**Background**

Laboratories and small machine shops move samples, fixtures and parts between benches and instruments all day. Many cannot give each station its own robot. They want one machine from a catalogue that drives to a station, handles the part and carries it on: a six-axis collaborative arm on a self-driving cabinet base, with gripper and camera. We expect to sell 200 a year.

**Goals**

- Arm: 10 kg at the tool flange, tool included, and 1300 mm reach.
- Shoulder speed of at least 100°/s; at least 270° of turn either way at the arm's base and wrist.
- Find parts by sight, and grip parts up to 40 mm wide and 3 kg.
- Carry 500 N on a flat deck between 700 and 900 mm high, with a clear area of at least 550 × 550 mm beside the arm.
- Drive at 1.2 m/s and, fully laden, brake to rest from that speed within 1 m.
- Work for 3 hours between charges, and charge at a dock without help.

**Constraints**

- Base and cabinet no larger than 1150 × 800 mm in plan. The robot must pass a doorway 900 mm wide and 2000 mm high.
- Mass no more than 320 kg, unladen.
- Dry indoor floors, level, with hollows and rises of up to 5 mm under the machine.
- People walk and work around it. It must stop for someone approaching from any side, and stay upright with the arm at full reach in any direction.
- No cables or hoses along the outside of the arm's links.
- Tool flange to ISO 9409-1-50-4-M6, so that customers can fit their own tools.
- Battery, wheel drives and electrical equipment must be reachable without taking off the arm.

---

**What the loads ask for**

Three cases size the robot. The first is 10 kg at 1300 mm: the payload alone puts 10 × 9.81 × 1.3 = 128 Nm on the shoulder. With the links, I estimate 266 Nm at J2 and 117 Nm at J3. The second is a stop with a full deck. The laden mass is 296 + 51 + 8 = 355 kg, as 2 kg of the payload is the tool. The third is the arm stretched over one end, trying to tip the base.

**Arm at one end, battery at the other**

An arm in the middle would tip the base least, but would leave only 352 mm of deck on each side of its 236 mm plate. I put it 343 mm behind the middle, which leaves 695 mm of deck in one piece. The 18 kg battery lies in the front bay as a counterweight.

The price is overhang. The arm's axis stands 53 mm behind the rear casters' contact points when these trail inward. At full reach to the rear I estimate that the robot without ballast would have 130 Nm in hand before the front casters lift. Sideways it would have 275 × 9.81 × 0.222 = 599 Nm from its weight, less 266 Nm for the arm and 455 × (0.512 − 0.068) = 202 Nm for the sprung drive wheels, which leaves 131 Nm. J2's peak torque is 164 Nm above its holding load, and a power cut sets its brake at 3.5 × 120 = 420 Nm, whatever the software. Two 30 mm steel plates, 29 kg together, therefore lie on the cabinet's floor under the equipment tray. They add 29 × 9.81 × 0.36 = 102 Nm at the rear and 29 × 9.81 × 0.222 = 63 Nm at the sides, which makes 232 and 194 Nm; they also lengthen braking by 9%. An upright arm braked in mid-swing tips harder, as it also pushes at shoulder height: at least 420 + 420/1.3 × 0.99 = 740 Nm, against 194 + 266 = 460 Nm in hand. So the arm controller must limit the speed of a stretched arm, to let lifted casters drop back; this limit is not set yet, and how low it must be is to be worked out and tested before the robot's release. If it falls below the brief's 100°/s, the casters must stand wider apart. The changes to wheel suspension and scanners that the next sections call for are not in the model below yet, and hold up its release.

**A firm stance and wheels that still grip**

Sprung casters would let the arm's foundation sink and rock. Drive wheels fixed to the chassis would hang free over a hollow. So four unsprung casters carry the chassis, and each drive wheel sits on its own sprung arm at mid-length.

The spring has 3 mm wire and 11 coils, and gives 6.16 N/mm × 32 mm = 197 N. The lever turns this into 197 × 235/115 = 403 N at the wheel, and the drive's own weight brings it to about 455 N. The stops allow 7.5 mm up and 6.5 mm down.

The pivot lies ahead of the wheel and 80 mm above the floor, so forward braking eases the wheel to 455 × 115/(115 + 0.6 × 80) = 321 N. Two wheels then brake with 2 × 0.6 × 321 = 385 N, which is 1.08 m/s² laden and 0.66 m from 1.2 m/s. With both wheels in a 5 mm hollow the distance grows to about 0.92 m. A caster on a rise beside a wheel in a hollow can leave that wheel hanging; the other alone needs 2 × 0.66 = 1.3 m. So each swing arm needs more than 5 + 5 = 10 mm of drop, with room for it above the chassis floor, and a longer, softer spring, sized to stop within 1 m. Each wheel needs 0.6 × 321 × 0.08 = 15 Nm; its gearmotor gives 24 Nm continuously.

**Carrying the arm's moment down**

The foot bolts to a 15 mm steel plate. Below it, a 10 mm sub plate stands on four posts on two 40 × 40 × 2 mm sill rails. These are bolted through bushes to the riser's four posts, the rear pair 69 mm ahead of the arm's axis. At full reach the rails carry 266 + 50 × 9.81 × 0.069 = 300 Nm. Even with the bush holes counted as empty, that is 300/(2 × 2.08 cm³) = 72 MPa in S235, and 112 MPa at J2's peak torque. The stress reverses as J1 turns the arm, so the fatigue life of the welds round the bushes must still be worked out.

The deck is 8 mm aluminium, 6 mm under its grooves, on cross rails about 275 mm apart. If 200 mm of its width takes 500 N at mid-span, the stress is 29 MPa. At the front edge, 104 mm beyond the last rail, it is 43 MPa. The alloy yields at about 240 MPa.

**Seeing people under the cabinet**

A riser lifts the cabinet to 268 mm and leaves a gap above the base. A laser scanner looks out at each end, its window 203 to 235 mm above the floor. That misses someone lying down, so the scan plane must come down to 200 mm at most, with the base top below it. Only 5 mm is free above the battery, so this takes flatter scanners. The 584 × 504 mm riser hides a triangle at each door, 468 mm wide and 437 mm deep. Side fields close these in, and a stop from them holds until someone presses reset. A narrower riser would shrink the triangles, but would bring the bolts that hold it to the base closer together.

**Six hollow joints in three sizes**

A multi-stage planetary gear with 3 arcminutes of play would let the hand move 1.1 mm at 1300 mm. I choose strain-wave gears with crossed roller bearings and frameless motors. A cable tube runs through each joint.

| Joint | Gear | Holding load | Rated / peak |
|---|---|---|---|
| J1 | 120:1 | none on a level floor | 280 / 430 Nm |
| J2 | 120:1 | 266 Nm | 280 / 430 Nm |
| J3 | 100:1 | 117 Nm | 140 / 200 Nm |
| J4 | 100:1 | 24 Nm from payload | 30 / 70 Nm |
| J5 | 100:1 | 20 Nm from payload | 30 / 70 Nm |
| J6 | 100:1 | small, load near its axis | 30 / 70 Nm |

The wrist figures take 10 kg centred 100 mm ahead of the flange: for J4, 98 N × √(0.125² + 0.208²) m. The wrist's own links add a little to this. J1's bearing takes the 266 Nm as tilt, and 430 Nm at J2's peak, against 580 Nm. At 120°/s, J2 gives 280 × 2.09 = 586 W, which with the gear's losses takes 586/0.75 = 781 W from an 830 W motor. The arm's supply allows 20 A × 48 V = 960 W for one second, then 9 A or 432 W, so J2 can't keep up full torque at that speed for longer.

**Castings, covers and sheet at 200 a year**

Housings and links are A356 sand castings, cored hollow and machined at their seats. At its 109.5 mm waist the upper arm has a 4.5 mm wall and sees 430 Nm/37.4 cm³ = 11 MPa at J2's peak torque, so stiffness and castability set the wall. Milling these hollow shapes from solid would waste most of the block.

Flanges and motor casings are turned, with their main seats cut in one chucking to keep them concentric; shafts are turned and ground. Joint caps are moulded ABS. The base's hood is vacuum formed in one piece and parted into a top cover and two end shells; it needs 1° of draft, which adds 3 mm a side at the skirt. Chassis and cabinet are laser-cut steel and sawn tube, welded.

**Hand and eye**

The bought gripper opens 50 mm and presses with 140 N. At a friction of 0.3 its pads hold 2 × 0.3 × 140 = 84 N, against 29 N for a 3 kg part. Camera and ring light stand on a post on the J6 housing, so the tool turns inside them without twisting their lead. The view does not turn with the gripper.

**Power and wiring**

A 48 V, 50 Ah pack feeds everything. Two contactors in series cut the arm and wheel drives; a separate 24 V rail keeps computers, scanners and wheel brakes supplied. Down to a tenth of its charge the pack gives 2160 Wh, or 720 W for 3 hours. The arm's estimated 350 W and the logic's 192 W leave 178 W for driving.

Power, bus and camera pair run through the cable tubes, tied on both sides of each joint. A full turn twists the wires close to their limit, so they need a life test. Only short leads at the hand are outside.

**Building and reaching it**

The welded chassis gets its drives, casters, electronics and covers, then the riser and cabinet, whose ballast plates are bolted in from below on the bench. Each joint is built on the bench. The arm goes together from the foot outward, with its wires threaded on the way. Five caps then close; the sixth, with the keypad, closes after gripper and camera are on.

With a side cover off, a wheel drive comes out sideways with its pivot and spring. The battery slides out under the front scanner once the front shell and charging panel are off. Two doors open on the equipment tray.

**Check against the brief**

- Payload 10 kg, tool included: to be tested. By estimate J2 has 5% in hand with the tool pointing down, but hardly any with the wrist stretched out, and the wrist is sized for a payload centred up to 100 mm ahead of the flange. A 10 kg part on top of the 2 kg tool would exceed J2's rating.
- Reach: met, 607 + 568 + 125 = 1300 mm.
- Speed and turn: met, 120°/s at the shoulder with the arm drawn in and ±360° at base and wrist; how fast a stretched arm may swing is to be tested.
- Gripping: met, 50 mm and 84 N. Finding parts: to be tested.
- Deck: met, 795 mm high, 624 × 550 mm clear between arm plate and bowed end, 500 N.
- Driving: met, 1.4 m/s available. Braking: by calculation 0.92 m with both wheels in a 5 mm hollow, but missed with one hanging; to be tested on real floors.
- Three hours' work: to be tested. Dock charging: missed so far, as the robot's contacts are provided but the dock is still to be designed; at 15 A a full charge takes 3.3 hours.
- Plan size: met, about 1060 × 710 mm over the front stop button, aerials and latches. Doorway: met, 1825 mm high with the arm in its travelling pose.
- Mass: not shown until the robot is weighed; the estimate is 296 kg with 29 kg of ballast, only 24 kg under the limit.
- Floor: met for the drive wheels while the casters stand level, but missed with a caster on a rise beside a wheel in a hollow, which can use up the 6.5 mm of drop. The unsprung casters may not all touch; how far the arm's foot then rocks must be worked out, and the base may need feet that press on the floor while the arm works.
- Stopping for people: missed for someone lying down, otherwise to be tested, with the manual reset after a stop beside the doors as the trade-off. A stop button stands at each end, as one at the rear alone would be out of reach from the deck's end.
- Staying upright: J2's peak torque leaves 194 − 164 = 30 Nm in hand, but not met in the hardest stops, which lift casters, until tests have found the speed limit for the stretched arm.
- Cables: met up to the J6 housing, which has the camera's short lead outside; will the buyer accept that? Tool flange: met, four M6 on a 50 mm circle, with a 63 mm boss and a 31.5 mm recess. Service access: met with the arm in place, through side covers, end shells and doors.

design.py (build123d, millimetres) builds the pieces and their assembly, and ends with product, the parts list, where each made piece names the folder of its shop programs. Its other words: bodies: what moves as one, the first standing still; joins: how the copies of a body hold; joints: a tree, each at 0 in the pose drawn; stops: copies that meet at the end of a range; couples: gears, screws, belts and cables; rolls: how it runs on the floor; springs: their two ends; order: each copy with the way it comes from, and how far; show: about six seconds of the product at work; along: threaded on before the wire is fixed; bends: pressed aside as the other moves; carries: the load of its use; yearly: how many are made in a year; spec: the ratings, loads, sizes and flows of such a product; drives: what moves each axis; tools: tool points with their payload; harnesses: wires and cables with their ends, holds and runs, cut to length. Part 1 of 5:

FILE: design.py
"""Six-axis collaborative arm (10 kg, 1300 mm) on a cabinet, carried by a differential-drive base."""

import functools
import math
from collections import namedtuple
from types import SimpleNamespace as Sizes

from build123d import *


# ---------------------------------------------------------------- shop standards
PITCH = {2: 0.4, 3: 0.5, 4: 0.7, 5: 0.8, 6: 1.0, 8: 1.25, 10: 1.5, 12: 1.75}  # ISO 261 coarse
CLEAR = {3: 3.4, 4: 4.5, 5: 5.5, 6: 6.6, 8: 9, 10: 11}  # ISO 273 medium
CAP_HEAD = {3: (5.5, 2.5), 4: (7, 3), 5: (8.5, 4), 6: (10, 5), 8: (13, 6), 10: (16, 8)}  # ISO 4762: head, key
LOW_KEY = {3: 2, 4: 2.5, 5: 3, 6: 4, 8: 5}  # ISO 7380 and ISO 10642
SINK = {3: 6.9, 4: 9.2, 5: 11.4, 6: 13.7, 8: 18.2}  # countersinks for ISO 10642
LEAD_IN, EDGE_BREAK = 0.5, 0.3
SLIP = 0.04  # comes off a spigot that is pushed in by hand
SEAM_SLIP = 0.1  # comes off a spigot that a ring of screws holds in a casting
TIGHT = 0.03  # goes on a shaft that is pressed in
LIGHT = 0.015  # goes on the ground seat of a ring that must come off again
SNUG = 0.01  # off the seat of a fixed bearing (K7), on that of a floating one (H7)
BOND = 0.06  # room for retaining compound
BOARD_T = 1.6
TIE_MOUNT_H = 4.5
UP, DOWN = (Align.CENTER, Align.CENTER, Align.MIN), (Align.CENTER, Align.CENTER, Align.MAX)

# ---------------------------------------------------------------- base and cabinet: outside
LENGTH, WIDTH = 1000, 700
END_R, CORNER_R = 600, 40
ROLL_FLAT = 4  # between two rolled bends
SKIRT_Z, BASE_TOP, CABINET_Z, DECK_Z = 30, 200, 268, 795
SHELL_T, TOP_COVER_H, TOP_CHAMFER = 3, 8, 6
HOOD = Sizes(draft=1, edge=5, kerf=1, play=0.08)  # its skirt leans out for the forming tool
HOOD_FIELD = Sizes(long=380, wide=460, corner=40)  # sunk under the riser, down to the top plate
SEAM = 0.5
SIDE_COVER = Sizes(half=324, eave=146, crown=179, corner=24, scoop_half=285, scoop_deep=12, crease=126, brow=162)
SIDE_SCREWS = [(-312, 48), (-312, 118), (0, 170), (312, 118), (312, 48)]
SILL_SCREW_X, SILL_SCREW_Z = 144, 36
LIGHT_Z, LIGHT_H, LIGHT_DEEP, TAPE_SOCKET = 176, 6, 6, 7
LIGHT_SLOT = Sizes(high=LIGHT_H + 0.2, cutter=50, outside=7)  # its ends are those of a disc cutter
DOCK = Sizes(half=112, eave=116, crown=138, corner=18, face=486, back=478, crease=108, screw_y=100)
STRIP = Sizes(long=128, high=10, thick=6, proud=1, levels=(61, 92), stud_y=45)
SCANNER = Sizes(x=422, z=136, socket_z=32, box=96, neck=80, window=67, window_z=(203, 235), cap=85, top=248, collar=94, ear=(30, 56))
RISER = Sizes(x=292, y=252, z=206, wall=3, bend=10, plate=5, post_d=30, window=(460, 260), window_x=50)
PAD = Sizes(at=(270, 228), d=50)
SKIN_T, SKIN_SEAM_X = 1.5, 360
DOOR = Sizes(wide=640, high=437, z=516.5, gap=3, deep=22, bend=1.5, pivot=10)
LATCH = Sizes(x=-274, wide=38, high=110, proud=5, cutout=(28, 96), reach=44, square=8, pawl=5, washer=2)
FAN = Sizes(size=120, holes=105, deep=25, vent_d=5, vent_rings=((0, 1), (10, 6), (20, 12), (30, 18), (40, 24), (50, 30)))
DECK = Sizes(inset=30, thick=8, pitch=40, grooves=16, groove=6, deep=2, run_under=4)
ARM_X = 343
ARM_PLATE = Sizes(size=236, thick=15, corner=6, bolts=98, bore=40, counterbore=10.5)

# ---------------------------------------------------------------- base and cabinet: inside
FLOOR_Z, FLOOR_T, FLOOR_INSET = 32, 8, 8
FLOOR_TOP = FLOOR_Z + FLOOR_T
TOP_PLATE = Sizes(x=335, y=335, thick=8, z=BASE_TOP - TOP_COVER_H - 8, window=(280, 300), window_x=165)
WEB = Sizes(x=(50, 440), y=160, thick=6, slot=(170, 36), slot_at=(195, 140))
DRIVER_AT = Sizes(x=160, z=84)  # on the outside of a rear web, behind the side cover
BRIDGE = Sizes(span=172, wide=136, thick=8, bend=10)
CHASSIS_POST_D, FRONT_POST_X = 30, -225
SIDE_FRAME = Sizes(half=358, window=298, eave=132, crown=165, thick=5)
CLEAT = Sizes(turn=21, wide=40, deep=24, thick=10, screw=15, insert=6)
HOOK = Sizes(thick=10, lip=5, play=0.5)
SCANNER_STAND = Sizes(high=36, wide=86, thick=5, bend=5, screws_x=(392, 428), screw_z=157, key_hole=12)
BATTERY_TRAY = Sizes(x=(-464, -55), y=150, thick=8, window=(200, 220), screws=(-451, 128))
COMPUTER_TRAY = Sizes(x=(252, 477), y=115, thick=8, screws=(469, 60))
BATTERY_HANDLE = Sizes(wide=120, reach=36, bar=8, z=62)
BATTERY_STOP = Sizes(wide=76, high=90, thick=6)
BATTERY_PLUG = Sizes(size=40, z=50, flange=68, flange_t=3, back=6, screws=28)
CONTACT_BUSH = Sizes(d=8, flange=12, flange_t=2)
DOCK_RIB = Sizes(wide=8, apart=40, z=(46, SCANNER.z))
HOOD_SCREW_AT = (100, 200)
CABLE_WAY = Sizes(x=245, d=60)
WHEEL = Sizes(d=160, hub=120, wide=46, y=290, web=10, pcd=31.5, face=265, bond=0.2)
WHEEL_BAY = Sizes(x=90, y=170)  # open to the side: with the side cover off, a drive rolls out with its pivot block and spring
# The chassis stands on its four castors, and a spring presses each drive wheel down with 455 N, whatever the arm's pose.
CASTER = Sizes(front=-245, rear=320, y=252, high=100, plate=92, holes=36, d=75, wide=32, trail=30, well=156)
SWING = Sizes(y=232, thick=25, reach=115, boss=92, eye=40, tail=(6, 22), tail_end=136, pin=16, pin_thread=12, bush=20, slot=16.5, rise=16, drop=14)  # tail: its faces, under the axle
SPRING = Sizes(wire=3, outer=26, coils=11, free=96, fitted=64)
SPRING_CAP = Sizes(d=28, thick=4, skirt=19.5, bore=12.1)
CLEVIS = Sizes(long=44, inner=18, outer=14.6, play=0.2, base=12, foot=116, high=58, screws=48, dowel=6, dowel_long=12, dowel_x=14, slot=7)
GEARBOX = Sizes(d=64, flange=86, flange_t=6, pcd=76, long=57, motor=60, motor_long=130, output=40)
STOP_SLEEVE = Sizes(x=120, d=12, shoulder=21, thread=6)
TUBE, TUBE_WALL, TUBE_R = 40, 2, 3
RIVET_NUT = Sizes(thread=5, hole=7, long=10, bulge=9.5, fold=1.5)
CABINET_FLOOR_T, RIM_T, RIM_GAP = 3, 3, 2.8
DECK_SEAL = Sizes(thick=4, wide=6)
FILTER = Sizes(thick=3, mesh=4, wire=0.6)
FRAME_Z = CABINET_Z + CABINET_FLOOR_T
FRAME_TOP = DECK_Z - DECK.thick
CORNER_POST_AT = (346, WIDTH / 2 - SKIN_T - TUBE / 2)
SILL = Sizes(y=160, x=(-365, ARM_X + 120))
SILL_BUSH = Sizes(d=22, counterbore=17, seat=29)
RISER_POST_AT = (RISER.x - RISER.wall - RISER.post_d / 2, SILL.y)  # against the riser's end walls, under the sill rails
SUB_PLATE = Sizes(x=240, y=360, thick=10)
CROSS_RAIL_X = (-CORNER_POST_AT[0], -70, ARM_X - SUB_PLATE.x / 2 - TUBE / 2)
DECK_SCREW_Y = 240
TRAY = Sizes(x=(-315, 215), y=290, thick=4, screws=(-305, 205), key_hole=20)
TRAY_TOP = FRAME_Z + TUBE + TRAY.thick
BALLAST = Sizes(x=(-190, 50), long=236, wide=260, thick=30, screw_y=90)  # two plates on the cabinet's floor, under the tray
DIN_RAIL = Sizes(x=135, long=520, screws=250, wide=35, high=7.5, web=27)  # EN 60715 top hat
HINGE_BLOCK = Sizes(long=24, high=10, washer=1.6)
DOOR_STOP = Sizes(wide=16, high=80, thick=3, foam=3, squeezed=2)
DOOR_CHECK = Sizes(opens=100, inner=105, outer=129, hook=150, thick=3, post_r=140, post_turn=12.5, post_d=12, post_high=34, sleeve=18, sleeve_long=12, hump=12, hump_turn=2.2, squeeze=0.8)
BUTTONS = {"Stop button": (0, 720), "Reset button": (0, 650), "Power button": (0, 600), "Arm release button": (50, 540), "Wheel release button": (-50, 540)}  # y and z on the rear skin
BUTTON_HOLE = 22.5  # IEC 60947-5-1
CHARGE_SOCKET = Sizes(at=(0, 380), hole=24.5, d=24, flange=34, proud=14, deep=26)
AERIAL = Sizes(at=((-55, 730), (-120, 730)), hole=12.5, stud=12, d=30, high=36, deep=12)

# ---------------------------------------------------------------- arm: axes and pose
SHOULDER_H, UPPER_ARM, FOREARM = 176.5, 607, 568
UPPER_ARM_Y, FOREARM_Y = 193, 66
WRIST_STEP, WRIST_BRANCH, FLANGE_REACH = 125, 65.5, 108.4
POSE = {"J1": 0, "J2": 18, "J3": -92, "J4": -16, "J5": 0, "J6": 18}
TRAVEL = {"J1": 360, "J2": 360, "J3": 160, "J4": 360, "J5": 360, "J6": 360}  # the controller keeps the arm off the cabinet

# ---------------------------------------------------------------- arm: joints; z runs from a housing's mouth to its cap, x into its branch
GAP = 0.5  # between a housing and the link that it turns
CAST_WALL = 4.5
CAP = Sizes(wall=2.5, slant=22, recess=3, gasket=2, squeezed=1.3, badge=1)
BAND_SEAT, BAND_PROUD, BAND_STRETCH = 0.6, 0.3, 1.1
SPIGOT_RIM = 7
OUTPUT_FACE, RING_FACE = 2, 3
BOARD_LIFT, CAP_LIFT, KEYPAD_LIFT, STANDOFF_STUD = 10, 35, 40, 5
CABLE_BRIDGE = Sizes(lift=BOARD_LIFT - 2, thick=2, arm=5, eye=7.4, knee=10.5, tab=3, tab_x=2, tab_high=13, tab_head=(5, 2), bend=2, waist=(11, 2))
BRIDGE_TOP = CABLE_BRIDGE.lift + CABLE_BRIDGE.thick
SEAM_KEY = Sizes(d=5, long=10, hole=4.98, sunk=6, slot=5.1)
SHIM, END_PLAY, SHAFT_FLAT, TUBE_BUSH = 1, 0.05, 0.5, 6
FLAT_PLAY = 0.15  # between an input shaft's flats and those of its hubs, so that the round seats alone centre them
TUBE_STOP, BRAKE_PILOT = 2, 2  # the shoulder under a cable tube, the rim round a brake
ENCODER = Sizes(shaft_end=3.4, lip=4, shoulder=4.6)  # from the brake's back
LEAD_GROMMET = Sizes(hole=7.5, bore=6.4, long=4.5)
SENSOR_ROOM = 2  # between the encoder rings and the board that reads them
KEYPAD_CAP_EXTRA = 10
LEAD_TURN, BRAKE_LEAD_TURN = 20, -28
# One sensor reads the two-pole output ring at sensor_r. The other lies over the rim of the motor's ring, whose many poles keep its field from the first
SMALL_BOARD = Sizes(name="S", d=76, flat=29, hole=17, pcd=46, ring=38, poles=22, inner_ring=26, sensor_r=11.5, lug=(35, 4), waist=22.5)
LARGE_BOARD = Sizes(name="L", d=100, flat=38, hole=21, pcd=70, ring=54, poles=32, inner_ring=36, sensor_r=14, lug=(47, 7), waist=None)


def joint_sizes(**given):
    """One size of joint, with the levels of its stack."""
    j = Sizes(**given)
    j.seat = j.d - 2 * BAND_SEAT
    j.band_bore = j.seat - BAND_STRETCH
    j.throat = j.spigot - 6
    j.casing = j.stator + 2 * j.casing_wall
    j.casing_z = j.gear_z + j.plate_t
    j.ledge_z = j.casing_z + j.plate_t
    j.bearing_z = j.gear_z + j.seal[1] + 1.5
    j.core_z = j.bearing_z + j.bearing[2] + 1.5
    j.core_end = j.core_z + j.core
    j.wall_z = j.core_end + j.winding + 2
    j.rear_bearing_z = j.wall_z - 2
    j.brake_z = j.rear_bearing_z + j.bearing[2] + SHIM + 1.5
    j.brake_end = j.brake_z + j.brake[1]
    j.board_z = j.brake_end + BOARD_LIFT
    j.top = j.board_z + BOARD_T + CAP_LIFT + CAP.wall + CAP.recess
    j.shaft_end = j.bearing[0] - 1
    j.journal, j.hub_seat, j.ring_seat = j.bearing[0] + 0.01, j.shaft_end + TIGHT, j.shaft_end + LIGHT  # k5, p6, m5
    j.tube_end = j.tube[0] - 1
    return j


L = joint_sizes(name="L", d=146, belly=151, tip=140, axis=87.5, branch=105, blend=14, seam=58, edge=6, badge=102, band=10.5,
                spigot=132, socket=12, seam_screw=(4, 12, 12), seam_screw_z=5.2, web=8, pilot=30, pilot_long=12, tube=(18, 15),
                size=32, ratio=120, gear=140, gear_z=57, race=106, race_z=21, flex=81, teeth=14, gear_pcd=128, gear_screw=(5, 70, 12), ledge_t=11, notch=(16, 5),
                output_pcd=70, output_screw=(8, 20, 8), plate_t=5, seal=(40, 5), bearing=(25, 47, 12), bearing_name="6005", land=36,
                stator=110, rotor=62, rotor_seat=30, core=27, winding=7, casing_wall=3.5, brake=(100, 17), brake_screw=(4, 25, 3), board=LARGE_BOARD)
M = joint_sizes(name="M", d=116, belly=120, tip=112, axis=66, branch=76, blend=7, seam=48, edge=5, badge=82, band=8,
                spigot=104, socket=9, seam_screw=(3, 10, 12), seam_screw_z=3.9, web=6, pilot=30, pilot_long=10, tube=(18, 15),
                size=25, ratio=100, gear=110, gear_z=43, race=78, race_z=17, flex=64, teeth=10, gear_pcd=100, gear_screw=(4, 50, 8), ledge_t=9, notch=(14, 5.5),
                output_pcd=55, output_screw=(6, 16, 8), plate_t=4, seal=(35, 5), bearing=(25, 37, 7), bearing_name="6805", land=32,
                stator=85, rotor=48, rotor_seat=28, core=21, winding=6, casing_wall=3, brake=(83, 15), brake_screw=(4, 22, 3), board=LARGE_BOARD)
S = joint_sizes(name="S", d=87, belly=91, tip=86, axis=WRIST_STEP - WRIST_BRANCH - GAP, branch=WRIST_BRANCH, blend=10, seam=39, edge=4, badge=58, band=8,
                spigot=76, socket=9, seam_screw=(3, 10, 12), seam_screw_z=3.9, web=5, pilot=23, pilot_long=9, tube=(14, 11),
                size=17, ratio=100, gear=80, gear_z=36, race=54, race_z=14, flex=43, teeth=7, gear_pcd=72, gear_screw=(3, 40, 8), ledge_t=7, notch=(14, 5.5),
                output_pcd=38, output_screw=(4, 12, 6), plate_t=4, seal=(30, 4), bearing=(20, 32, 7), bearing_name="6804", land=27,
                stator=60, rotor=35, rotor_seat=23, core=17, winding=6, casing_wall=2.5, brake=(56, 14), brake_screw=(3, 20, 3), board=SMALL_BOARD)
KEYPAD = Sizes(d=48, bezel=65, hole=36, keys=11, centre_key=17, thick=4.5, dome=2.5, switch=2.6, bead=0.6, lamp_r=32, lamp=(9, 3.5), lamp_long=6, lamp_bay=(15, 9))

# ---------------------------------------------------------------- arm: foot and links
FOOT = Sizes(high=SHOULDER_H - L.axis - GAP, plinth=15, seat=14, pcd=170, dowel_y=82, pad_x=96, pad_wide=42, pad_high=46, socket_z=31, socket_screws=17, nose=8.5, hollow=(148, 55))
FOOT_SOCKET = Sizes(flange=(42, 27, 2.5), collar=24, corner=4, high=14, wall=1.5, tail=20, insert=19, contacts=9, pin=3, play=0.1)
SOCKET_COVER = Sizes(size=27, deep=8, wall=1.2, hinge=(-23, 11), arm=(5, 1.6), knuckle=4.4, lug=1.5)
SOCKET_LEVER = Sizes(thick=1, pivot=7.5, eye=7, arm=4, reach=35, claw=4, span=(-14, 14), grip=5)
FOOT_PLINTH = [(0, 190, 2.65), (FOOT.plinth, 189, 2.65)]  # height, width, fullness
FOOT_FLARE = [(FOOT.plinth, 186, 2.62), (26, 175, 2.55), (39, 165, 2.42), (52, 157, 2.26), (65, 150.5, 2.1), (FOOT.high - L.band, L.d + 0.4, 2)]
UPPER_ARM_LONG = UPPER_ARM - L.branch - M.branch
UPPER_ARM_ROWS = [(L.d, 0), (141, 35), (133, 75), (124, 117), (117, 160), (112, 203), (109.5, 250), (109.5, 300), (111.5, 360), (M.d, UPPER_ARM_LONG)]  # diameter, place
ELBOW = Sizes(d=M.d, belly=119, tip=115, axis=UPPER_ARM_Y - M.axis - GAP - FOREARM_Y, branch=76, blend=4, top=117, edge=8, lid=74, recess=5, port=56, end_wall=9)
TIE_BAR = Sizes(d=4, hole=3.98, long=S.spigot - 0.6)
FOREARM_LONG = FOREARM - ELBOW.branch - S.branch
FOREARM_ROWS = [(S.d, 0), (86, 45), (83, 110), (79.5, 190), (78, 260), (79.5, 330), (83, 385), (S.d, FOREARM_LONG)]

# ---------------------------------------------------------------- tool and camera; z runs out of the flange face, x toward the camera
TOOL_FLANGE = Sizes(long=FLANGE_REACH - S.axis - GAP, boss=63, boss_h=7, recess=31.5, recess_h=6, pcd=50, room=34, seam_z=-15, seam_deep=0.4)  # ISO 9409-1-50-4-M6
TOOL_PORT_Z, TOOL_PORT_TURN = -23, -30
PORT_SEAT = Sizes(thread=8, pitch=1, d=14, deep=0.8)  # M8 x 1 panel socket, IEC 61076-2-104
TOOL_BOARD = Sizes(d=66, pcd=58, lift=5, lug=None, waist=None, bridge_turn=120)
ADAPTER = Sizes(d=85, thick=7, spigot=68, spigot_h=10, screw_z=12, slot=(7, 6.03), slot_deep=7)
# The post reaches back past the J5 axis, so it stands on the last housing, and the flange makes its full turns inside it
BRACKET = Sizes(turn=43, seat=44, thick=8, high=14, half=11, screws=6, fillet=10, play=0.1)  # turn: from the camera round to its seat, between two gear screws
GLAND = Sizes(thread=6, z=61, seat=44.9, spot_face=12, key=8, long=8, stud=4, bore=2.6)
POST = Sizes(x=81, wide=32, thick=6, z=(-134, 43), eye=18, screws=10)
CAMERA = Sizes(turn=18, x=110, size=29, z=(-63, -21), lens=42, neck=30, screws=(-48, -26))
C_MOUNT = Sizes(d=25.4, pitch=0.794, long=4)  # 1-32 UN
RING_LIGHT = Sizes(d=120, bore=46, thick=24, sink=5, cover=4, side_holes=8, side_hole_z=8)
CASE_SEAM = 0.6
GRIPPER = Sizes(d=85, collar=80, collar_end=43, flats=62, end=135, stroke=25, pinion=12, jaw=(26, 18, 9), jaw_y=37, cable_z=28, cable_turn=235,
                flute_d=8, flute_end=92, flute_turn=20, side_hole=(22, (62, 92)), plug_z=119, plug_d=12, plug_screws=9)
FINGER = Sizes(long=39, wide=16, stem=9, tip=22, pad=1.5, screw_x=3.7, screw_y=40, seat=20)


# ================================================================ helpers
Holes = namedtuple("Holes", "places d depth kind pitch", defaults=["plain", None])  # places look out of the work; kind: plain, sunk, reamed, tapped (through) or blind (tapped); pitch: if fine


def sind(angle):
    return math.sin(math.radians(angle))


def cosd(angle):
    return math.cos(math.radians(angle))


def tand(angle):
    return math.tan(math.radians(angle))


def corners(x, y):
    return [(-x, -y), (x, -y), (x, y), (-x, y)]


def both_sides(x, y, z=0.0):
    """A place at +y and its like at -y, each with its y axis outward."""
    return [Pos(x, y, z), Pos(x, -y, z) * Rot(0, 0, 180)]


def facing(at, way):
    """A place whose z looks that way."""
    return Plane(origin=at, z_dir=way).location


FLIP = Rot(180, 0, 0)
HALF_TURN = Rot(0, 0, 180)
BOTH = [Location(), HALF_TURN]


def circle_of(count, pcd, z=0.0, start=None):
    """Places evenly round a bolt circle, half a step off the x axis unless a start is given."""
    start = 180 / count if start is None else start
    return [Rot(0, 0, start + 360 * k / count) * Pos(pcd / 2, 0, z) for k in range(count)]


def flipped(places):
    return [p * FLIP for p in places]


def radial(count, d, z, start=None):
    return [p * Rot(0, 90, 0) for p in circle_of(count, d, z, start)]


def level(points, z):
    return [Pos(x, y, z) for x, y in points]


def hole_shape(d, depth, kind):
    """Sunk and tapped holes are named by their screw; a blind thread is drilled three pitches deeper."""
    above = 0.05
    flank = [(d, above), (d, -depth)]
    if kind == "sunk":
        flank = [(SINK[d] + 2 * above, above), (CLEAR[d], (CLEAR[d] - SINK[d]) / 2), (CLEAR[d], -depth)]
    if kind == "blind":
        flank += [(round(d - PITCH[d], 1), z) for z in (-depth, -depth - 3 * PITCH[d])]
    with BuildPart() as hole:
        revolve(half_section([(0, above), *flank, (0, flank[-1][1])]), Axis.Z)
    return hole.part


def drill(*groups):
    """Cuts groups of holes into the piece that is being built."""
    for holes in groups:
        hole = hole_shape(holes.d, holes.depth, holes.kind)
        with Locations(*holes.places):
            add(hole, mode=Mode.SUBTRACT)


def half_section(points):
    """The half section through (diameter, z) points, to be revolved about z."""
    with BuildSketch(Plane.XZ) as section:
        with BuildLine():
            Polyline([(d / 2, z) for d, z in points], close=True)
        make_face()
    return section.sketch


def ring_section(bore, outside, z0, z1):
    return half_section([(bore, z0), (outside, z0), (outside, z1), (bore, z1)])


def steps(z, *lands, inside=False, chamfer=LEAD_IN):
    """A turned contour from z through lands of (diameter, end), with a lead-in on every edge that stands out."""
    cut, points = (2 if inside else -2) * chamfer, []
    for k, (d, end) in enumerate(lands):
        proud = [not 0 <= n < len(lands) or (lands[n][0] - d) / cut > 0.99 for n in (k - 1, k + 1)]
        points += [(d + cut, z), (d, z + chamfer)] if proud[0] and d else [(d, z)]
        points += [(d, end - chamfer), (d + cut, end)] if proud[1] and d else [(d, end)]
        z = end
    return [p for k, p in enumerate(points) if k == 0 or math.dist(p, points[k - 1]) > 1e-6]


def lathe_section(contours):
    outside, inside = contours
    return half_section(outside + inside[::-1])


def squircle(size, z=0.0, grown=0.0):
    """The rounded square of the caps' badges."""
    with BuildSketch(Plane.XY.offset(z)) as shape:
        RectangleRounded(size + 2 * grown, size + 2 * grown, round(0.36 * size) + grown)
    return shape.sketch


def channel(span, high, thick, bend, plane=Plane.XZ):
    """The section of a bent U that stands on its legs."""
    with BuildSketch(plane) as section:
        for inset, mode in ((0, Mode.ADD), (thick, Mode.SUBTRACT)):
            with BuildLine():
                x, z = span / 2 - inset, high - inset
                FilletPolyline((-x, 0), (-x, z), (x, z), (x, 0), radius=bend + thick - inset)
                Line((x, 0), (-x, 0))
            make_face(mode=mode)
    return section.sketch


# ================================================================ standard parts
@functools.cache
def make_screw(standard, d, length):
    tip = 0.12 * d
    if standard == "ISO4762":
        (head, key), top = CAP_HEAD[d], d
        crown = [(d, 0), (head, 0), (head, 0.9 * d), (head - 0.2 * d, d)]
    elif standard == "ISO7380":
        key, top = LOW_KEY[d], 0.55 * d
        crown = [(d, 0), (1.9 * d, 0), (1.9 * d, 0.08 * d), (1.72 * d, 0.22 * d), (0.85 * d, top)]
    else:
        key, top = LOW_KEY[d], 0
        crown = [(d, -0.62 * d), (2.24 * d, 0)]
    with BuildPart() as screw:
        revolve(half_section([(0, -length), (d - 2 * tip, -length), (d, tip - length), *crown, (0, top)]), Axis.Z)
        with BuildSketch(Plane.XY.offset(top)):
            RegularPolygon(key / 2, 6, major_radius=False)
        extrude(amount=-0.45 * d, mode=Mode.SUBTRACT)
    return screw.part


def make_ring(bore, outside, wide):
    """A washer, a bush or a spring's envelope."""
    with BuildPart() as ring:
        revolve(ring_section(bore, outside, 0, wide), Axis.Z)
    return ring.part


def make_dowel(d, length):
    with BuildPart() as dowel:
        Cylinder(d / 2, length, align=UP)
        chamfer(dowel.edges().filter_by(GeomType.CIRCLE), LEAD_IN)
    return dowel.part


def make_standoff(length):
    with BuildPart() as standoff:
        with BuildSketch():
            RegularPolygon(2.5, 6, major_radius=False, rotation=30)
        extrude(amount=length)
        Cylinder(1.5, STANDOFF_STUD, align=DOWN)
        drill(Holes([Pos(0, 0, length)], 3, min(length - 0.3, 8)))
    return standoff.part


def make_tie_mount():
    with BuildPart() as mount:
        with BuildSketch():
            RectangleRounded(19, 19, 2)
        extrude(amount=1.2)
        Box(9, 4, TIE_MOUNT_H, align=UP)
        with Locations((0, 0, 1.2)):
            Box(5, 4, 2, align=UP, mode=Mode.SUBTRACT)
    return mount.part


def bearing_ring(j, seat, play):
    """From its seat to the balls' track, which is drawn as a V"""
    bore, outside, wide = j.bearing
    track = bore + 0.32 * (outside - bore) + play
    with BuildPart() as ring:
        revolve(half_section([(seat, 0), (track, 0), (track, 0.3 * wide), (track + 0.4 * wide, wide / 2), (track, 0.7 * wide), (track, wide), (seat, wide)]), Axis.Z)
    return ring.part


def make_bearing_inner(j):
    return bearing_ring(j, j.bearing[0], 0)


def make_bearing_outer(j):
    return bearing_ring(j, j.bearing[1], 0.1)


def make_o_ring(j):
    with BuildPart() as ring:
        Torus(j.pilot / 2 - 1, 1)
    return ring.part


def make_shaft_seal(j):
    (outside, wide), bore = j.seal, j.bearing[0]
    with BuildPart() as seal:
        revolve(half_section([(outside + 0.1, 0), (outside + 0.1, wide), (bore + 2, wide), (bore, 1.8), (bore, 1.2), (bore + 2, 1.2),
                              (bore + 4, wide - 1.2), (outside - 2.4, wide - 1.2), (outside - 2.4, 0)]), Axis.Z)
    return seal.part


# ================================================================ arm: skin, castings and covers
def branch_of(j):
    """The face of a housing's branch, z looking out of it."""
    return Pos(j.branch, 0, j.axis) * Rot(0, 90, 0)


def seam_plane(j, lift=0.0):
    """The slanted cut between a housing and its cap."""
    return Plane(origin=(0, 0, j.axis + j.seam), x_dir=(cosd(CAP.slant), 0, sind(CAP.slant)), z_dir=(-sind(CAP.slant), 0, cosd(CAP.slant))).offset(lift)


def barrel_section(j, inset=0.0, z0=0.0, z1=None):
    """The slightly bellied barrel that a housing and its cap share."""
    z1 = j.top if z1 is None else z1
    flank = Edge.make_three_point_arc((-j.d / 2, 0), (-j.belly / 2, j.axis), (-j.tip / 2, j.top))
    centre, radius = flank.arc_center, flank.radius - inset
    on_flank = [(centre.X - math.sqrt(radius**2 - (z - centre.Y) ** 2), z) for z in (z0, (z0 + z1) / 2, z1)]
    with BuildSketch(Plane.XZ) as section:
        with BuildLine():
            ThreePointArc(on_flank)
            Polyline(on_flank[2], (0, z1), (0, z0), on_flank[0])
        make_face()
    return section.sketch


def tee_skin(j, branch_d):
    """Barrel and branch, blended into one another."""
    with BuildPart() as skin:
        revolve(barrel_section(j), Axis.Z)
        with BuildSketch(Plane(branch_of(j))):
            Circle(branch_d / 2)
        extrude(amount=-j.branch)
        fillet(skin.edges().filter_by(GeomType.BSPLINE), j.blend)
    return skin.part


def seam_holes(j, face=Location()):
    thread, _, count = j.seam_screw
    return Holes([face * p for p in radial(count, j.seat, -j.seam_screw_z)], thread, (j.seat - j.spigot) / 2 + 0.5, "sunk")


def spigot_holes(j, face=Location(), depth=SPIGOT_RIM + 0.5, kind="tapped"):
    thread, _, count = j.seam_screw
    return Holes([face * p for p in radial(count, j.spigot, -j.seam_screw_z)], thread, depth, kind)


def key_hole(j, face=Location(), depth=SPIGOT_RIM + 0.5):
    """For the dowel that clocks a spigot in its socket, midway between two screws."""
    return Holes([face * radial(1, j.spigot, -j.seam_screw_z, 0)[0]], SEAM_KEY.hole, depth, "reamed")


def key_slot_depth(j):
    return j.seam_screw_z + SEAM_KEY.d / 2 + LEAD_IN


def key_slot(j):
    with BuildPart() as slot:
        with Locations((j.spigot / 2 - 1, 0)):
            Box((j.d - j.spigot) / 2 + 1, SEAM_KEY.slot, key_slot_depth(j), align=(Align.MIN, Align.CENTER, Align.MAX))
    return slot.part


def cut_socket(j, face):
    """The bore for a spigot, the seat of the seam band, and the key's slot and the ring of screws under the band."""
    add(face * socket_cutter(j), mode=Mode.SUBTRACT)
    add(face * key_slot(j), mode=Mode.SUBTRACT)
    drill(seam_holes(j, face))


def socket_cutter(j):
    with BuildPart() as cutter:
        revolve(half_section([(0, 0), (j.spigot + 2 * LEAD_IN, 0), (j.spigot, -LEAD_IN), (j.spigot, -j.socket), (0, -j.socket)]), Axis.Z)
        revolve(ring_section(j.seat, j.d + 2, -j.band, 0), Axis.Z)
    return cutter.part


def housing_room(j):
    """The cored room behind the ledge, the passage round the gear's wall into the branch, and the notch that lets the motor's leads past the ledge."""
    behind = j.ledge_z + j.ledge_t
    with BuildPart() as room:
        with BuildSketch(Plane(branch_of(j)).offset(1)):
            Circle(j.throat / 2)
        extrude(amount=j.throat / 4 - j.branch)
        Cylinder(j.gear / 2 + 3, behind, align=UP, rotation=(0, 0, 180), mode=Mode.SUBTRACT)
        revolve(barrel_section(j, CAST_WALL, behind), Axis.Z)
        with Locations(Rot(0, 0, LEAD_TURN) * Pos(j.casing / 2 + j.notch[1] - j.notch[0] / 2, 0, j.ledge_z - 4)):
            Cylinder(j.notch[0] / 2, j.ledge_t + 5, align=UP)
    return room.part


def gear_screw_places(j, z):
    """The notch for the motor's leads lies midway between two of them."""
    return flipped(circle_of(j.gear_screw[2], j.gear_pcd, z, LEAD_TURN + 180 / j.gear_screw[2]))


def ledge_holes(j):
    return Holes(gear_screw_places(j, j.ledge_z), j.gear_screw[0], j.ledge_t, "tapped")


def housing_bore(j):
    return steps(0, (j.gear, j.ledge_z), (j.casing + 1, j.ledge_z + j.ledge_t + 1), inside=True)[:-1]


def make_housing(j):
    with BuildPart() as housing:
        add(tee_skin(j, j.d))
        split(bisect_by=seam_plane(j), keep=Keep.BOTTOM)
        add(housing_room(j), mode=Mode.SUBTRACT)
        bore = housing_bore(j)
        revolve(half_section([(0, 0), *bore, (0, bore[-1][1])]), Axis.Z, mode=Mode.SUBTRACT)
        cut_socket(j, branch_of(j))
        drill(ledge_holes(j))
    return housing.part


def standoff_places(j, z):
    return circle_of(3, j.board.pcd, z, 60)


def cap_body(j, top, inset=0.0):
    """The barrel from its belly to a rounded end."""
    with BuildPart() as body:
        revolve(barrel_section(j, inset, j.axis, top - inset), Axis.Z)
        fillet(body.edges().filter_by(GeomType.CIRCLE).sort_by(Axis.Z)[-1], j.edge - inset)
    return body.part


def recess_edges(cover, *levels):
    """The edges round a cap's recess at these levels, but for the barrel's own circles."""
    return [edge for edge in cover.edges() if not edge.is_closed and any(abs((edge @ 0).Z - z) + abs((edge @ 1).Z - z) < 1e-4 for z in levels)]


def cap_room(j):
    ceiling = j.top - CAP.wall
    with BuildPart() as room:
        add(cap_body(j, j.top, CAP.wall))
        extrude(squircle(j.badge, ceiling, 1 + CAP.recess), -CAP.recess, taper=45, mode=Mode.SUBTRACT)
        fillet(recess_edges(room, ceiling, ceiling - CAP.recess), CAP.wall)
    return room.part


def make_cap(j):
    floor = j.top - CAP.recess
    with BuildPart() as cap:
        add(cap_body(j, j.top))
        extrude(squircle(j.badge, j.top, CAP.recess), -CAP.recess, taper=45, mode=Mode.SUBTRACT)
        fillet(recess_edges(cap, floor), CAP.wall / 2)
        add(cap_room(j), mode=Mode.SUBTRACT)
        split(bisect_by=seam_plane(j, CAP.squeezed), keep=Keep.TOP)
        drill(Holes(standoff_places(j, floor), 3, CAP.wall, "sunk"))
    return cap.part


KEYPAD_TOP = S.top + KEYPAD_CAP_EXTRA
KEYPAD_FLOOR = KEYPAD_TOP - CAP.recess
KEYPAD_BOARD_Z = S.board_z + BOARD_T + KEYPAD_LIFT
KEYS = [(0, 0), (KEYPAD.keys, 0), (0, KEYPAD.keys), (-KEYPAD.keys, 0), (0, -KEYPAD.keys)]
LAMPS = circle_of(4, 2 * KEYPAD.lamp_r)
KEYPAD_WELL, KEYPAD_BOARD_D = KEYPAD.bezel + 2, 2 * KEYPAD.lamp_r + 8


def keypad_well(z, grown, flare):
    """The round well for keypad and bezel, with a bay round each lamp."""
    rim = grown + CAP.recess * tand(flare)
    with BuildPart() as well:
        with Locations((0, 0, z)):
            Cone(KEYPAD_WELL / 2 + grown, KEYPAD_WELL / 2 + rim, CAP.recess, align=UP)
        for lamp in LAMPS:
            with BuildSketch(Plane(lamp).offset(z + CAP.recess)):
                SlotOverall(*[size + 2 * rim for size in KEYPAD.lamp_bay], rotation=90)
            extrude(amount=-CAP.recess, taper=flare)
    return well.part


def keypad_cap_room():
    ceiling = KEYPAD_FLOOR - CAP.wall
    with BuildPart() as room:
        add(cap_body(S, KEYPAD_TOP, CAP.wall))
        add(keypad_well(ceiling, 1, 15), mode=Mode.SUBTRACT)
        with Locations(*standoff_places(S, KEYPAD_BOARD_Z + BOARD_T)):
            Cone(3.2, 3.4, ceiling - KEYPAD_BOARD_Z - BOARD_T, align=UP, mode=Mode.SUBTRACT)
    return room.part


def make_keypad_cap():
    with BuildPart() as cap:
        add(cap_body(S, KEYPAD_TOP))
        add(keypad_well(KEYPAD_FLOOR, 0, 10), mode=Mode.SUBTRACT)
        add(keypad_cap_room(), mode=Mode.SUBTRACT)
        split(bisect_by=seam_plane(S, CAP.squeezed), keep=Keep.TOP)
        with BuildSketch(Plane.XY.offset(KEYPAD_FLOOR)):
            Circle(KEYPAD.hole / 2)
            with Locations(*LAMPS):
                SlotOverall(*KEYPAD.lamp, rotation=90)
        extrude(amount=-CAP.wall, mode=Mode.SUBTRACT)
        drill(Holes(standoff_places(S, KEYPAD_FLOOR), 3, KEYPAD_FLOOR - KEYPAD_BOARD_Z, "sunk"))
    return cap.part


def make_keypad():
    """Five keys in one silicone dome, each with a plunger over its switch; a bead snaps under the cap."""
    crown, collar = KEYPAD.thick + KEYPAD.dome, KEYPAD.hole / 2 + 0.1
    with BuildPart() as keypad:
        with BuildSketch(Plane.XZ):
            with BuildLine():
                TangentArc((0, crown), (KEYPAD.d / 2 - 0.2, KEYPAD.thick), tangent=(1, 0))
                Polyline((KEYPAD.d / 2 - 0.2, KEYPAD.thick), (KEYPAD.d / 2, 0), (collar, 0), (collar, -CAP.wall), (collar + KEYPAD.bead, -CAP.wall),
                         (collar - 0.4, -CAP.wall - 1.2), (collar - 2, -CAP.wall - 1.2), (collar - 2.5, 2.5), (0, 2.5), (0, crown))
            make_face()
        revolve(axis=Axis.Z)
        with BuildSketch(Plane.XY.offset(KEYPAD.thick)):
            for turn in (45, -45):
                Rectangle(KEYPAD.hole - 1, 1, rotation=turn)
            Circle(KEYPAD.centre_key / 2 + 0.5)
            Circle(KEYPAD.centre_key / 2 - 0.5, mode=Mode.SUBTRACT)
        extrude(amount=KEYPAD.dome, mode=Mode.SUBTRACT)
        revolve(ring_section(KEYPAD.hole - 2, KEYPAD.hole, KEYPAD.thick, crown), Axis.Z, mode=Mode.SUBTRACT)
        with Locations(*level(KEYS, 2.5)):
            Cone(1.7, 2, 2.5 + KEYPAD_FLOOR - KEYPAD_BOARD_Z - BOARD_T - KEYPAD.switch, align=DOWN)
    return keypad.part


def make_bezel():
    with BuildPart() as bezel:
        with BuildSketch():
            Circle(KEYPAD.bezel / 2)
            Circle(KEYPAD.d / 2 + 0.1, mode=Mode.SUBTRACT)
            with Locations(*LAMPS):
                SlotOverall(KEYPAD.lamp[0] + 5, KEYPAD.lamp[1] + 4, rotation=90, mode=Mode.SUBTRACT)
        extrude(amount=CAP.recess)
    return bezel.part


def make_lamp_lens():
    with BuildPart() as lens:
        with BuildSketch():
            SlotOverall(KEYPAD.lamp[0] - 0.1, KEYPAD.lamp[1] - 0.1, rotation=90)
        extrude(amount=KEYPAD.lamp_long)
    return lens.part


def make_badge(size):
    """The plate that hides a cap's screws, or shuts the elbow."""
    with BuildPart() as badge:
        extrude(squircle(size, 0, -0.3), CAP.badge)
    return badge.part


def make_gasket(j):
    lean = CAP.gasket / 2 * tand(CAP.slant)
    with BuildPart() as wall:
        revolve(barrel_section(j, 0.4), Axis.Z)
        revolve(barrel_section(j, CAST_WALL), Axis.Z, mode=Mode.SUBTRACT)
        split(bisect_by=seam_plane(j), keep=Keep.BOTTOM)
    rim = wall.faces().filter_by(GeomType.PLANE).sort_by(Axis.Z)[-1]
    with BuildPart() as gasket:
        extrude(seam_plane(j).to_local_coords(rim).moved(Pos(lean, 0)), CAP.gasket, dir=(0, 0, 1))
    return gasket.part


def make_band(j):
    with BuildPart() as band:
        revolve(ring_section(j.band_bore, j.d + 2 * BAND_PROUD, -j.band, 0), Axis.Z)
    return band.part


def foot_section(z, width, fullness):
    """A superellipse: fullness 2 is a circle."""
    reach = [width / 2 / (abs(cosd(a)) ** fullness + abs(sind(a)) ** fullness) ** (1 / fullness) for a in range(180, 540, 15)]
    with BuildSketch(Plane.XY.offset(z)) as section:
        with BuildLine():
            Spline([(r * cosd(180 + 15 * k), r * sind(180 + 15 * k)) for k, r in enumerate(reach)], periodic=True)
        make_face()
    return section.sketch


def bolt_pocket():
    """A V that opens outward from a foot bolt."""
    with BuildPart() as pocket:
        for z, nose in ((FOOT.plinth + 0.5, FOOT.nose), (FOOT.high - L.band, FOOT.nose + 2)):
            with BuildSketch(Plane.XY.offset(z)):
                with BuildLine():
                    x, y = -nose * sind(35), nose * cosd(35)
                    ThreePointArc((x, y), (-nose, 0), (x, -y))
                    Polyline((x, -y), (x + 40 * cosd(35), -y - 40 * sind(35)), (x + 40 * cosd(35), y + 40 * sind(35)), (x, y))
                make_face()
        loft()
    return pocket.part


def foot_skin(stock=0.0):
    """The flared foot, solid; stock stands on its sole and on the socket's pad."""
    pocket = bolt_pocket()
    with BuildPart() as skin:
        loft([foot_section(z or -stock, width, fullness) for z, width, fullness in FOOT_PLINTH])
        loft([foot_section(*row) for row in FOOT_FLARE])
        with Locations(*circle_of(4, FOOT.pcd)):
            add(pocket, mode=Mode.SUBTRACT)
        for z, draft in ((-stock, 1.5), (FOOT.pad_high, 0)):
            with BuildSketch(Plane.XY.offset(z)):
                Rectangle(FOOT.pad_x + (stock + draft if stock else 0), FOOT.pad_wide + 2 * draft, align=(Align.MIN, Align.CENTER))
        loft()
    return skin.part


FOOT_BORE = [(FOOT.hollow[0], 0), (L.throat, FOOT.hollow[1]), (L.throat, FOOT.high - L.socket), (L.spigot, FOOT.high - L.socket), (L.spigot, FOOT.high - LEAD_IN), (L.spigot + 2 * LEAD_IN, FOOT.high)]
FOOT_PAD = Pos(FOOT.pad_x, 0, FOOT.socket_z) * Rot(0, 90, 0)
FOOT_SOCKET_SCREWS = [Pos(0, y, 0) for y in (-FOOT.socket_screws, FOOT.socket_screws)]
FOOT_DOWELS = [(0, -FOOT.dowel_y), (0, FOOT.dowel_y)]
FOOT_HOLES = Sizes(bolts=Holes(flipped(circle_of(4, FOOT.pcd)), CLEAR[8], FOOT.plinth + 1), dowels=Holes(flipped(level(FOOT_DOWELS, 0)), 8.03, 10, "reamed"),
                   spot_faces=Holes(circle_of(4, FOOT.pcd, FOOT.plinth + 1), 16, FOOT.plinth + 1 - FOOT.seat),
                   port=Holes([FOOT_PAD], 22, FOOT.pad_x - L.throat / 2 + 3), port_screws=Holes([FOOT_PAD * p for p in FOOT_SOCKET_SCREWS], 3, 8, "blind"))


def make_foot():
    with BuildPart() as foot:
        add(foot_skin())
        Cylinder(L.seat / 2, FOOT.high, align=UP)
        revolve(half_section([(0, 0), *FOOT_BORE, (0, FOOT.high)]), Axis.Z, mode=Mode.SUBTRACT)
        add(Pos(0, 0, FOOT.high) * key_slot(L), mode=Mode.SUBTRACT)
        drill(seam_holes(L, Pos(0, 0, FOOT.high)), *vars(FOOT_HOLES).values())
    return foot.part


def across_socket(x, z):
    """The place of a pin that lies across the foot's socket."""
    return Pos(x, 0, z) * Rot(90, 0, 0)


def make_foot_socket():
    """Bulkhead socket: a thin square collar round a finger-safe insert, with pins for its lever and a hinge for its cover; x points down."""
    s, c = FOOT_SOCKET, SOCKET_COVER
    (wide, high, thick), (hinge_x, hinge_z), fork = s.flange, c.hinge, c.arm[0] + 2 * s.play
    with BuildPart() as socket:
        with BuildSketch():
            RectangleRounded(high, high, s.corner)
            SlotOverall(wide, wide - 2 * FOOT.socket_screws, rotation=90)
        extrude(amount=thick)
        with BuildSketch(Plane.XY.offset(thick)):
            RectangleRounded(s.collar, s.collar, s.corner)
            RectangleRounded(s.collar - 2 * s.wall, s.collar - 2 * s.wall, s.corner - s.wall, mode=Mode.SUBTRACT)
        extrude(amount=s.high - thick)
        with BuildSketch(Plane.XY.offset(thick)):
            RectangleRounded(s.insert, s.insert, s.wall)
            with GridLocations(s.contacts, 0.6 * s.contacts, 2, 3):
                Circle(s.pin / 2, mode=Mode.SUBTRACT)
        extrude(amount=s.high - 2 * thick)
        Cylinder(s.tail / 2, FOOT.pad_x - L.throat / 2, align=DOWN)
        with BuildSketch(*[Plane.XZ.offset(side * (fork + c.lug) / 2) for side in (-1, 1)]):
            with BuildLine():
                lug = Line(c.hinge, (-high / 2, thick))
            SlotArc(lug, s.pin)
        extrude(amount=c.lug / 2, both=True)
        with Locations(across_socket(hinge_x, hinge_z)):
            Cylinder(s.pin / 3, fork + c.lug)
        with Locations(*[facing((0, side * s.collar / 2, SOCKET_LEVER.pivot), (0, side, 0)) for side in (-1, 1)]):
            Cylinder(s.pin / 2, 2 * SOCKET_LEVER.thick, align=UP)
        drill(Holes([p * Pos(0, 0, thick) for p in FOOT_SOCKET_SCREWS], CLEAR[3], thick))
    return socket.part


def make_socket_cover():
    """A shallow cap on a narrow arm; it stands open over the socket."""
    s, c = FOOT_SOCKET, SOCKET_COVER
    hinge_x, hinge_z = c.hinge
    floor = 2 * hinge_z - s.high
    with BuildPart() as cover:
        with Locations((hinge_x, 0, hinge_z)):
            Box(-hinge_x, *c.arm, align=(Align.MAX, Align.CENTER, Align.CENTER))
        for inset, mode in ((0, Mode.ADD), (c.wall, Mode.SUBTRACT)):
            with BuildSketch(Plane.XY.offset(floor - c.wall + inset)):
                with Locations((2 * hinge_x, 0)):
                    RectangleRounded(c.size - 2 * inset, c.size - 2 * inset, s.corner + c.wall - inset)
            extrude(amount=c.deep, mode=mode)
        with Locations(across_socket(hinge_x, hinge_z)):
            Cylinder(c.knuckle / 2, c.arm[0])
            Cylinder(s.pin / 3, c.arm[0], mode=Mode.SUBTRACT)
    return cover.part


def make_socket_lever():
    """A stirrup of thin strip: two cheeks with a claw each, and a grip between them."""
    s, v = FOOT_SOCKET, SOCKET_LEVER
    (top, tip), half, back = v.span, s.collar / 2 + s.play + v.thick / 2, v.reach - v.claw
    with BuildPart() as lever:
        with BuildSketch(*[Plane.XZ.offset(side * half) for side in (-1, 1)]):
            Polygon((v.arm / 2, v.pivot), (v.arm / 2, back), (tip, back), (tip - v.claw, v.reach), (top, v.reach), (top, back), (-v.arm / 2, back), (-v.arm / 2, v.pivot), align=None)
            with Locations((0, v.pivot)):
                Circle(v.eye / 2)
                Circle(s.pin / 2, mode=Mode.SUBTRACT)
        extrude(amount=v.thick / 2, both=True)
        with Locations(across_socket(top, v.reach - v.claw / 2)):
            Cylinder(v.grip / 2, 2 * half + v.thick)
    return lever.part


def link_section(rows, inset=0.0):
    with BuildSketch(Plane.XZ) as section:
        with BuildLine():
            flank = Spline([(d / 2 - inset, z) for d, z in rows])
            Polyline(flank @ 1, (0, rows[-1][1]), (0, 0), flank @ 0)
        make_face()
    return section.sketch


def link_room(rows, root, tip):
    """The core of a link: an even wall that thickens toward both spigots."""
    long, (root_bore, tip_bore) = rows[-1][1], (j.spigot - 2 * SPIGOT_RIM for j in (root, tip))
    with BuildPart() as room:
        revolve(link_section(rows, CAST_WALL), Axis.Z)
        revolve(half_section([(0, 3), (root_bore, 3), (root_bore + 40, 33), (tip_bore + 40, long - 33), (tip_bore, long - 3), (0, long - 3)]), Axis.Z, mode=Mode.INTERSECT)
        revolve(ring_section(0, root_bore, -root.socket, 3), Axis.Z)
        revolve(ring_section(0, tip_bore, long - 3, long + tip.socket), Axis.Z)
    return room.part


def link_holes(rows, root, tip):
    end = Pos(0, 0, rows[-1][1]) * FLIP
    return spigot_holes(root), spigot_holes(tip, end), key_hole(root), key_hole(tip, end)


def spigot_contour(j):
    return steps(GAP - j.socket, (j.spigot - SEAM_SLIP, 1))[:2] + [(j.spigot - SEAM_SLIP, 0)]


def make_link(rows, root, tip):
    with BuildPart() as link:
        revolve(link_section(rows), Axis.Z)
        revolve(half_section([(0, GAP - root.socket), *spigot_contour(root), (0, 0)]), Axis.Z)
        revolve(half_section([(d, rows[-1][1] - z) for d, z in [(0, GAP - tip.socket), *spigot_contour(tip), (0, 0)]]), Axis.Z)
        add(link_room(rows, root, tip), mode=Mode.SUBTRACT)
        drill(*link_holes(rows, root, tip))
    return link.part


def make_upper_arm():
    return make_link(UPPER_ARM_ROWS, L, M)


TIE_BAR_HOLES = Holes(radial(2, S.spigot, -S.seam_screw_z, 90), TIE_BAR.hole, SPIGOT_RIM + 0.5, "reamed")


def make_forearm():
    with BuildPart() as forearm:
        add(make_link(FOREARM_ROWS, S, S))
        drill(TIE_BAR_HOLES)
    return forearm.part


def make_tie_bar():
    """Lies across the forearm's root, shut in by the elbow; the cable that J3 twists is tied to it."""
    with BuildPart() as bar:
        Cylinder(TIE_BAR.d / 2, TIE_BAR.long, align=DOWN)
    return bar.part


def elbow_skin():
    with BuildPart() as skin:
        add(tee_skin(ELBOW, S.d))
        fillet(skin.faces().sort_by(Axis.Z)[-1].edges(), ELBOW.edge)
    return skin.part


def elbow_room():
    inside, ceiling = ELBOW.d - 2 * CAST_WALL, ELBOW.top - ELBOW.end_wall
    with BuildPart() as room:
        revolve(half_section([(0, -1), (M.throat, -1), (M.throat, M.socket + 3), (inside, M.socket + 10), (inside, ceiling - 2), (inside - 10, ceiling + 3),
                              (inside - 20, ceiling), (ELBOW.port, ceiling), (ELBOW.port, ELBOW.top + 1), (0, ELBOW.top + 1)]), Axis.Z)
        with BuildSketch(Plane(branch_of(ELBOW)).offset(1)):
            Circle(S.throat / 2)
        extrude(amount=-ELBOW.branch)
    return room.part


def make_elbow():
    with BuildPart() as elbow:
        add(elbow_skin())
        add(elbow_room(), mode=Mode.SUBTRACT)
        extrude(squircle(ELBOW.lid, ELBOW.top), -ELBOW.recess, mode=Mode.SUBTRACT)
        cut_socket(M, FLIP)
        cut_socket(S, branch_of(ELBOW))
    return elbow.part

# ================================================================ arm: inside a joint
def output_flange_contours(j):
    bottom, web = -GAP - j.socket, OUTPUT_FACE - j.web
    return (steps(bottom, (j.spigot - SEAM_SLIP, OUTPUT_FACE), (j.pilot - SLIP, OUTPUT_FACE + j.pilot_long)),
            steps(bottom, (j.spigot - 6 * j.seam_screw[0] - 2, web), (j.tube[1], web + TUBE_STOP), (j.tube[0], OUTPUT_FACE + j.pilot_long), inside=True))


def o_ring_groove(j):
    """Root diameter, start and width, for a 2 mm cord (ISO 3601)."""
    return j.pilot - 3.2, OUTPUT_FACE + 3.5, 2.65


def output_holes(j):
    face = Pos(0, 0, -GAP)
    return Holes(circle_of(j.output_screw[2], j.output_pcd, OUTPUT_FACE), CLEAR[j.output_screw[0]], j.web), spigot_holes(j, face, 2 * j.seam_screw[0], "blind"), key_hole(j, face, SEAM_KEY.sunk + 0.5)


def make_output_flange(j):
    root, z, wide = o_ring_groove(j)
    with BuildPart() as flange:
        revolve(lathe_section(output_flange_contours(j)), Axis.Z)
        revolve(ring_section(root, j.pilot, z, z + wide), Axis.Z, mode=Mode.SUBTRACT)
        drill(*output_holes(j))
    return flange.part


def cable_tube_contours(j):
    """Three ground diameters: the seat that is pressed into the flange, the journal that runs in the bush, and the seat of the output encoder ring."""
    start, end = OUTPUT_FACE - j.web + TUBE_STOP, j.board_z + BOARD_T
    return (steps(start, (j.tube[0] + TIGHT, OUTPUT_FACE + j.pilot_long), (j.tube[0] - SLIP, j.brake_end + ENCODER.shoulder), (j.tube_end + LIGHT, end), chamfer=0.2),
            steps(start, (j.tube[1], end), inside=True, chamfer=0.5))


def make_cable_tube(j):
    with BuildPart() as tube:
        revolve(lathe_section(cable_tube_contours(j)), Axis.Z)
    return tube.part


def gear_holes(j, z, depth):
    return Holes(gear_screw_places(j, z), CLEAR[j.gear_screw[0]], depth)


def gear_screw_z(j):
    """The heads lie sunk in the bearing's outer ring, clear of the turning flange."""
    return max(j.ledge_z + j.ledge_t - 1 - j.gear_screw[1], RING_FACE + j.gear_screw[0])


def raceway(j, play):
    """The crossed rollers' track, drawn as a V."""
    middle, half = (RING_FACE + j.race_z) / 2, j.race_z / 5
    return [(j.race + 8 * play, middle - half - play), (j.race + 2 * half + 2 * play, middle), (j.race + 8 * play, middle + half + play)]


def make_output_bearing_inner(j):
    with BuildPart() as ring:
        revolve(half_section([(j.pilot, OUTPUT_FACE + 1), (j.pilot + 1, OUTPUT_FACE), (j.race, OUTPUT_FACE), *raceway(j, 0), (j.race, j.race_z), (j.pilot, j.race_z)]), Axis.Z)
        drill(output_threads(j))
    return ring.part


def output_threads(j):
    return Holes(flipped(circle_of(j.output_screw[2], j.output_pcd, OUTPUT_FACE)), j.output_screw[0], j.race_z - OUTPUT_FACE - 2)


def make_output_bearing_outer(j):
    with BuildPart() as ring:
        revolve(half_section([(j.race + 0.4, RING_FACE), *raceway(j, 0.05), (j.race + 0.4, j.race_z), (j.gear - SLIP, j.race_z), (j.gear - SLIP, RING_FACE)]), Axis.Z)
        holes = gear_holes(j, RING_FACE, j.race_z)
        drill(holes, Holes(holes.places, CAP_HEAD[j.gear_screw[0]][0] + 0.7, gear_screw_z(j) - RING_FACE))
    return ring.part


def make_flexspline(j):
    with BuildPart() as cup:
        revolve(half_section([(j.pilot, j.race_z), (0.7 * j.flex, j.race_z), (0.7 * j.flex, j.race_z + 2), (j.flex, j.race_z + 2), (j.flex, j.gear_z - 1), (j.flex - 1.2, j.gear_z - 1),
                              (j.flex - 1.2, j.race_z + 2.6), (0.7 * j.flex, j.race_z + 2.6), (0.7 * j.flex, j.race_z + 5), (j.pilot, j.race_z + 5)]), Axis.Z)
    return cup.part


def make_circular_spline(j):
    teeth_z = j.gear_z - j.teeth - 1
    with BuildPart() as ring:
        revolve(half_section([(j.race + 6, j.race_z), (j.gear - SLIP, j.race_z), (j.gear - SLIP, j.gear_z - LEAD_IN), (j.gear - 1, j.gear_z),
                              (j.flex + 0.2, j.gear_z), (j.flex + 0.2, teeth_z), (j.race + 6, teeth_z)]), Axis.Z)
        drill(gear_holes(j, j.race_z, j.gear_z))
    return ring.part


def flats(j, z0, z1, mode):
    """The two flats by which the input shaft drives a hub: cut from the shaft, or left in the hub's bore."""
    with Locations(*circle_of(2, j.shaft_end - 2 * SHAFT_FLAT - (2 * FLAT_PLAY if mode == Mode.SUBTRACT else 0), z0)):
        Box(1.5, 9, z1 - z0, align=(Align.MIN, Align.CENTER, Align.MIN), mode=mode)


def make_wave_generator(j):
    """The oval cam with its thin bearing, drawn round."""
    start, rim = j.gear_z - j.teeth - 1, j.flex - 1.4
    with BuildPart() as cam:
        revolve(ring_section(j.shaft_end, rim, start, j.gear_z - 1), Axis.Z)
        revolve(ring_section(0.8 * rim, 0.93 * rim, start, start + 1), Axis.Z, mode=Mode.SUBTRACT)
        flats(j, start, j.gear_z - 1, Mode.ADD)
    return cam.part


def front_plate_contours(j):
    end = j.bearing_z + j.bearing[2]
    return (steps(j.gear_z, (j.gear - SLIP, j.casing_z), (j.bearing[1] + 6, end)),
            steps(j.gear_z, (j.seal[0], j.gear_z + j.seal[1]), (j.land, j.bearing_z), (j.bearing[1] - SNUG, end), inside=True, chamfer=0.3))


def make_front_plate(j):
    with BuildPart() as plate:
        revolve(lathe_section(front_plate_contours(j)), Axis.Z)
        drill(gear_holes(j, j.gear_z, j.plate_t))
    return plate.part


def motor_casing_contours(j):
    return (steps(j.casing_z, (j.gear - SLIP, j.ledge_z), (j.casing, j.brake_z + BRAKE_PILOT)),
            steps(j.casing_z, (j.stator + BOND, j.core_end), (j.stator - 2, j.wall_z), (j.bearing[1] + SNUG, j.rear_bearing_z + j.bearing[2] + SHIM + END_PLAY), (j.land, j.brake_z),
                  (j.brake[0], j.brake_z + BRAKE_PILOT), inside=True))


def lead_place(j, d):
    """Where the motor's leads leave the rear winding, toward the branch."""
    return radial(1, d, j.core_end + 4, LEAD_TURN)[0]


def brake_screw_places(j, z):
    return circle_of(j.brake_screw[2], j.board.pcd, z, 0)


def motor_casing_holes(j):
    return (gear_holes(j, j.casing_z, j.plate_t), Holes(brake_screw_places(j, j.brake_z), j.brake_screw[0], j.brake_z - j.wall_z, "tapped"),
            Holes([lead_place(j, j.casing)], LEAD_GROMMET.hole, j.casing_wall + 2))


def make_motor_casing(j):
    with BuildPart() as casing:
        revolve(lathe_section(motor_casing_contours(j)), Axis.Z)
        drill(*motor_casing_holes(j))
    return casing.part


def make_stator(j):
    with BuildPart() as stator:
        revolve(ring_section(j.rotor + 1, j.stator, j.core_z, j.core_end), Axis.Z)
        revolve(ring_section(j.rotor + 5, j.stator - 5, j.core_z - j.winding, j.core_end + j.winding), Axis.Z)
        with Locations(*circle_of(12, j.rotor + 1, j.core_z)):
            Box(3, 2, j.core, align=UP, mode=Mode.SUBTRACT)
    return stator.part


def make_rotor(j):
    with BuildPart() as rotor:
        revolve(ring_section(j.rotor_seat, j.rotor, j.core_z, j.core_end), Axis.Z)
        with Locations(*circle_of(10, j.rotor, j.core_z)):
            Box(4, 1.5, j.core, align=UP, mode=Mode.SUBTRACT)
    return rotor.part


def input_shaft_contours(j):
    start, end = j.gear_z - j.teeth - 1, j.brake_end + ENCODER.shaft_end
    return (steps(start, (j.hub_seat, j.gear_z - 1), (j.journal, j.bearing_z + j.bearing[2]), (j.rotor_seat - BOND, j.core_end), (j.rotor_seat + 3, j.core_end + 2),
                  (j.rotor_seat, j.rear_bearing_z), (j.journal, j.brake_z + 1), (j.ring_seat, end), chamfer=0.3),
            steps(start, (j.tube[0] + 1, end - TUBE_BUSH), (j.tube[0] + 2, end), inside=True, chamfer=0.3))


def hub_seats(j):
    outside, _ = input_shaft_contours(j)
    return (outside[0][1], j.gear_z - 1), (j.brake_z + 1, outside[-1][1])


def make_input_shaft(j):
    with BuildPart() as shaft:
        revolve(lathe_section(input_shaft_contours(j)), Axis.Z)
        for seat in hub_seats(j):
            flats(j, *seat, Mode.SUBTRACT)
    return shaft.part


def make_tube_bush(j):
    """Steadies the cable tube under its encoder ring, and keeps the gear's grease, which wets it, from the brake.
    Its own press fit and the motor ring's close the bore by 0.05 to 0.09, which leaves 0.05 to 0.09 of play on the journal."""
    return make_ring(j.tube[0] + 0.1, j.tube[0] + 2 + 3 * TIGHT, TUBE_BUSH)


def make_bearing_shim(j):
    """Chosen at assembly to set the end play: the rear bearing takes the wave generator's rearward thrust on it, the front one the forward thrust on its shoulder."""
    return make_ring(j.land, j.bearing[1] - 0.2, SHIM)


def brake_threads(j):
    return Holes(standoff_places(j, j.brake_end), 3, STANDOFF_STUD + 2)


def make_brake(j):
    """Mounting plate, armature and coil; springs close it on the disc."""
    with BuildPart() as brake:
        revolve(ring_section(j.shaft_end + 8, j.brake[0] - SLIP, j.brake_z, j.brake_end), Axis.Z)
        revolve(ring_section(j.shaft_end, j.board.pcd - 6, j.brake_z + 2.3, j.brake_z + 4.7), Axis.Z, mode=Mode.SUBTRACT)
        revolve(ring_section(j.brake[0] - 2, j.brake[0], j.brake_z + 2.3, j.brake_z + 4.7), Axis.Z, mode=Mode.SUBTRACT)
        drill(Holes(brake_screw_places(j, j.brake_end), CLEAR[j.brake_screw[0]], j.brake[1]), brake_threads(j))
    return brake.part
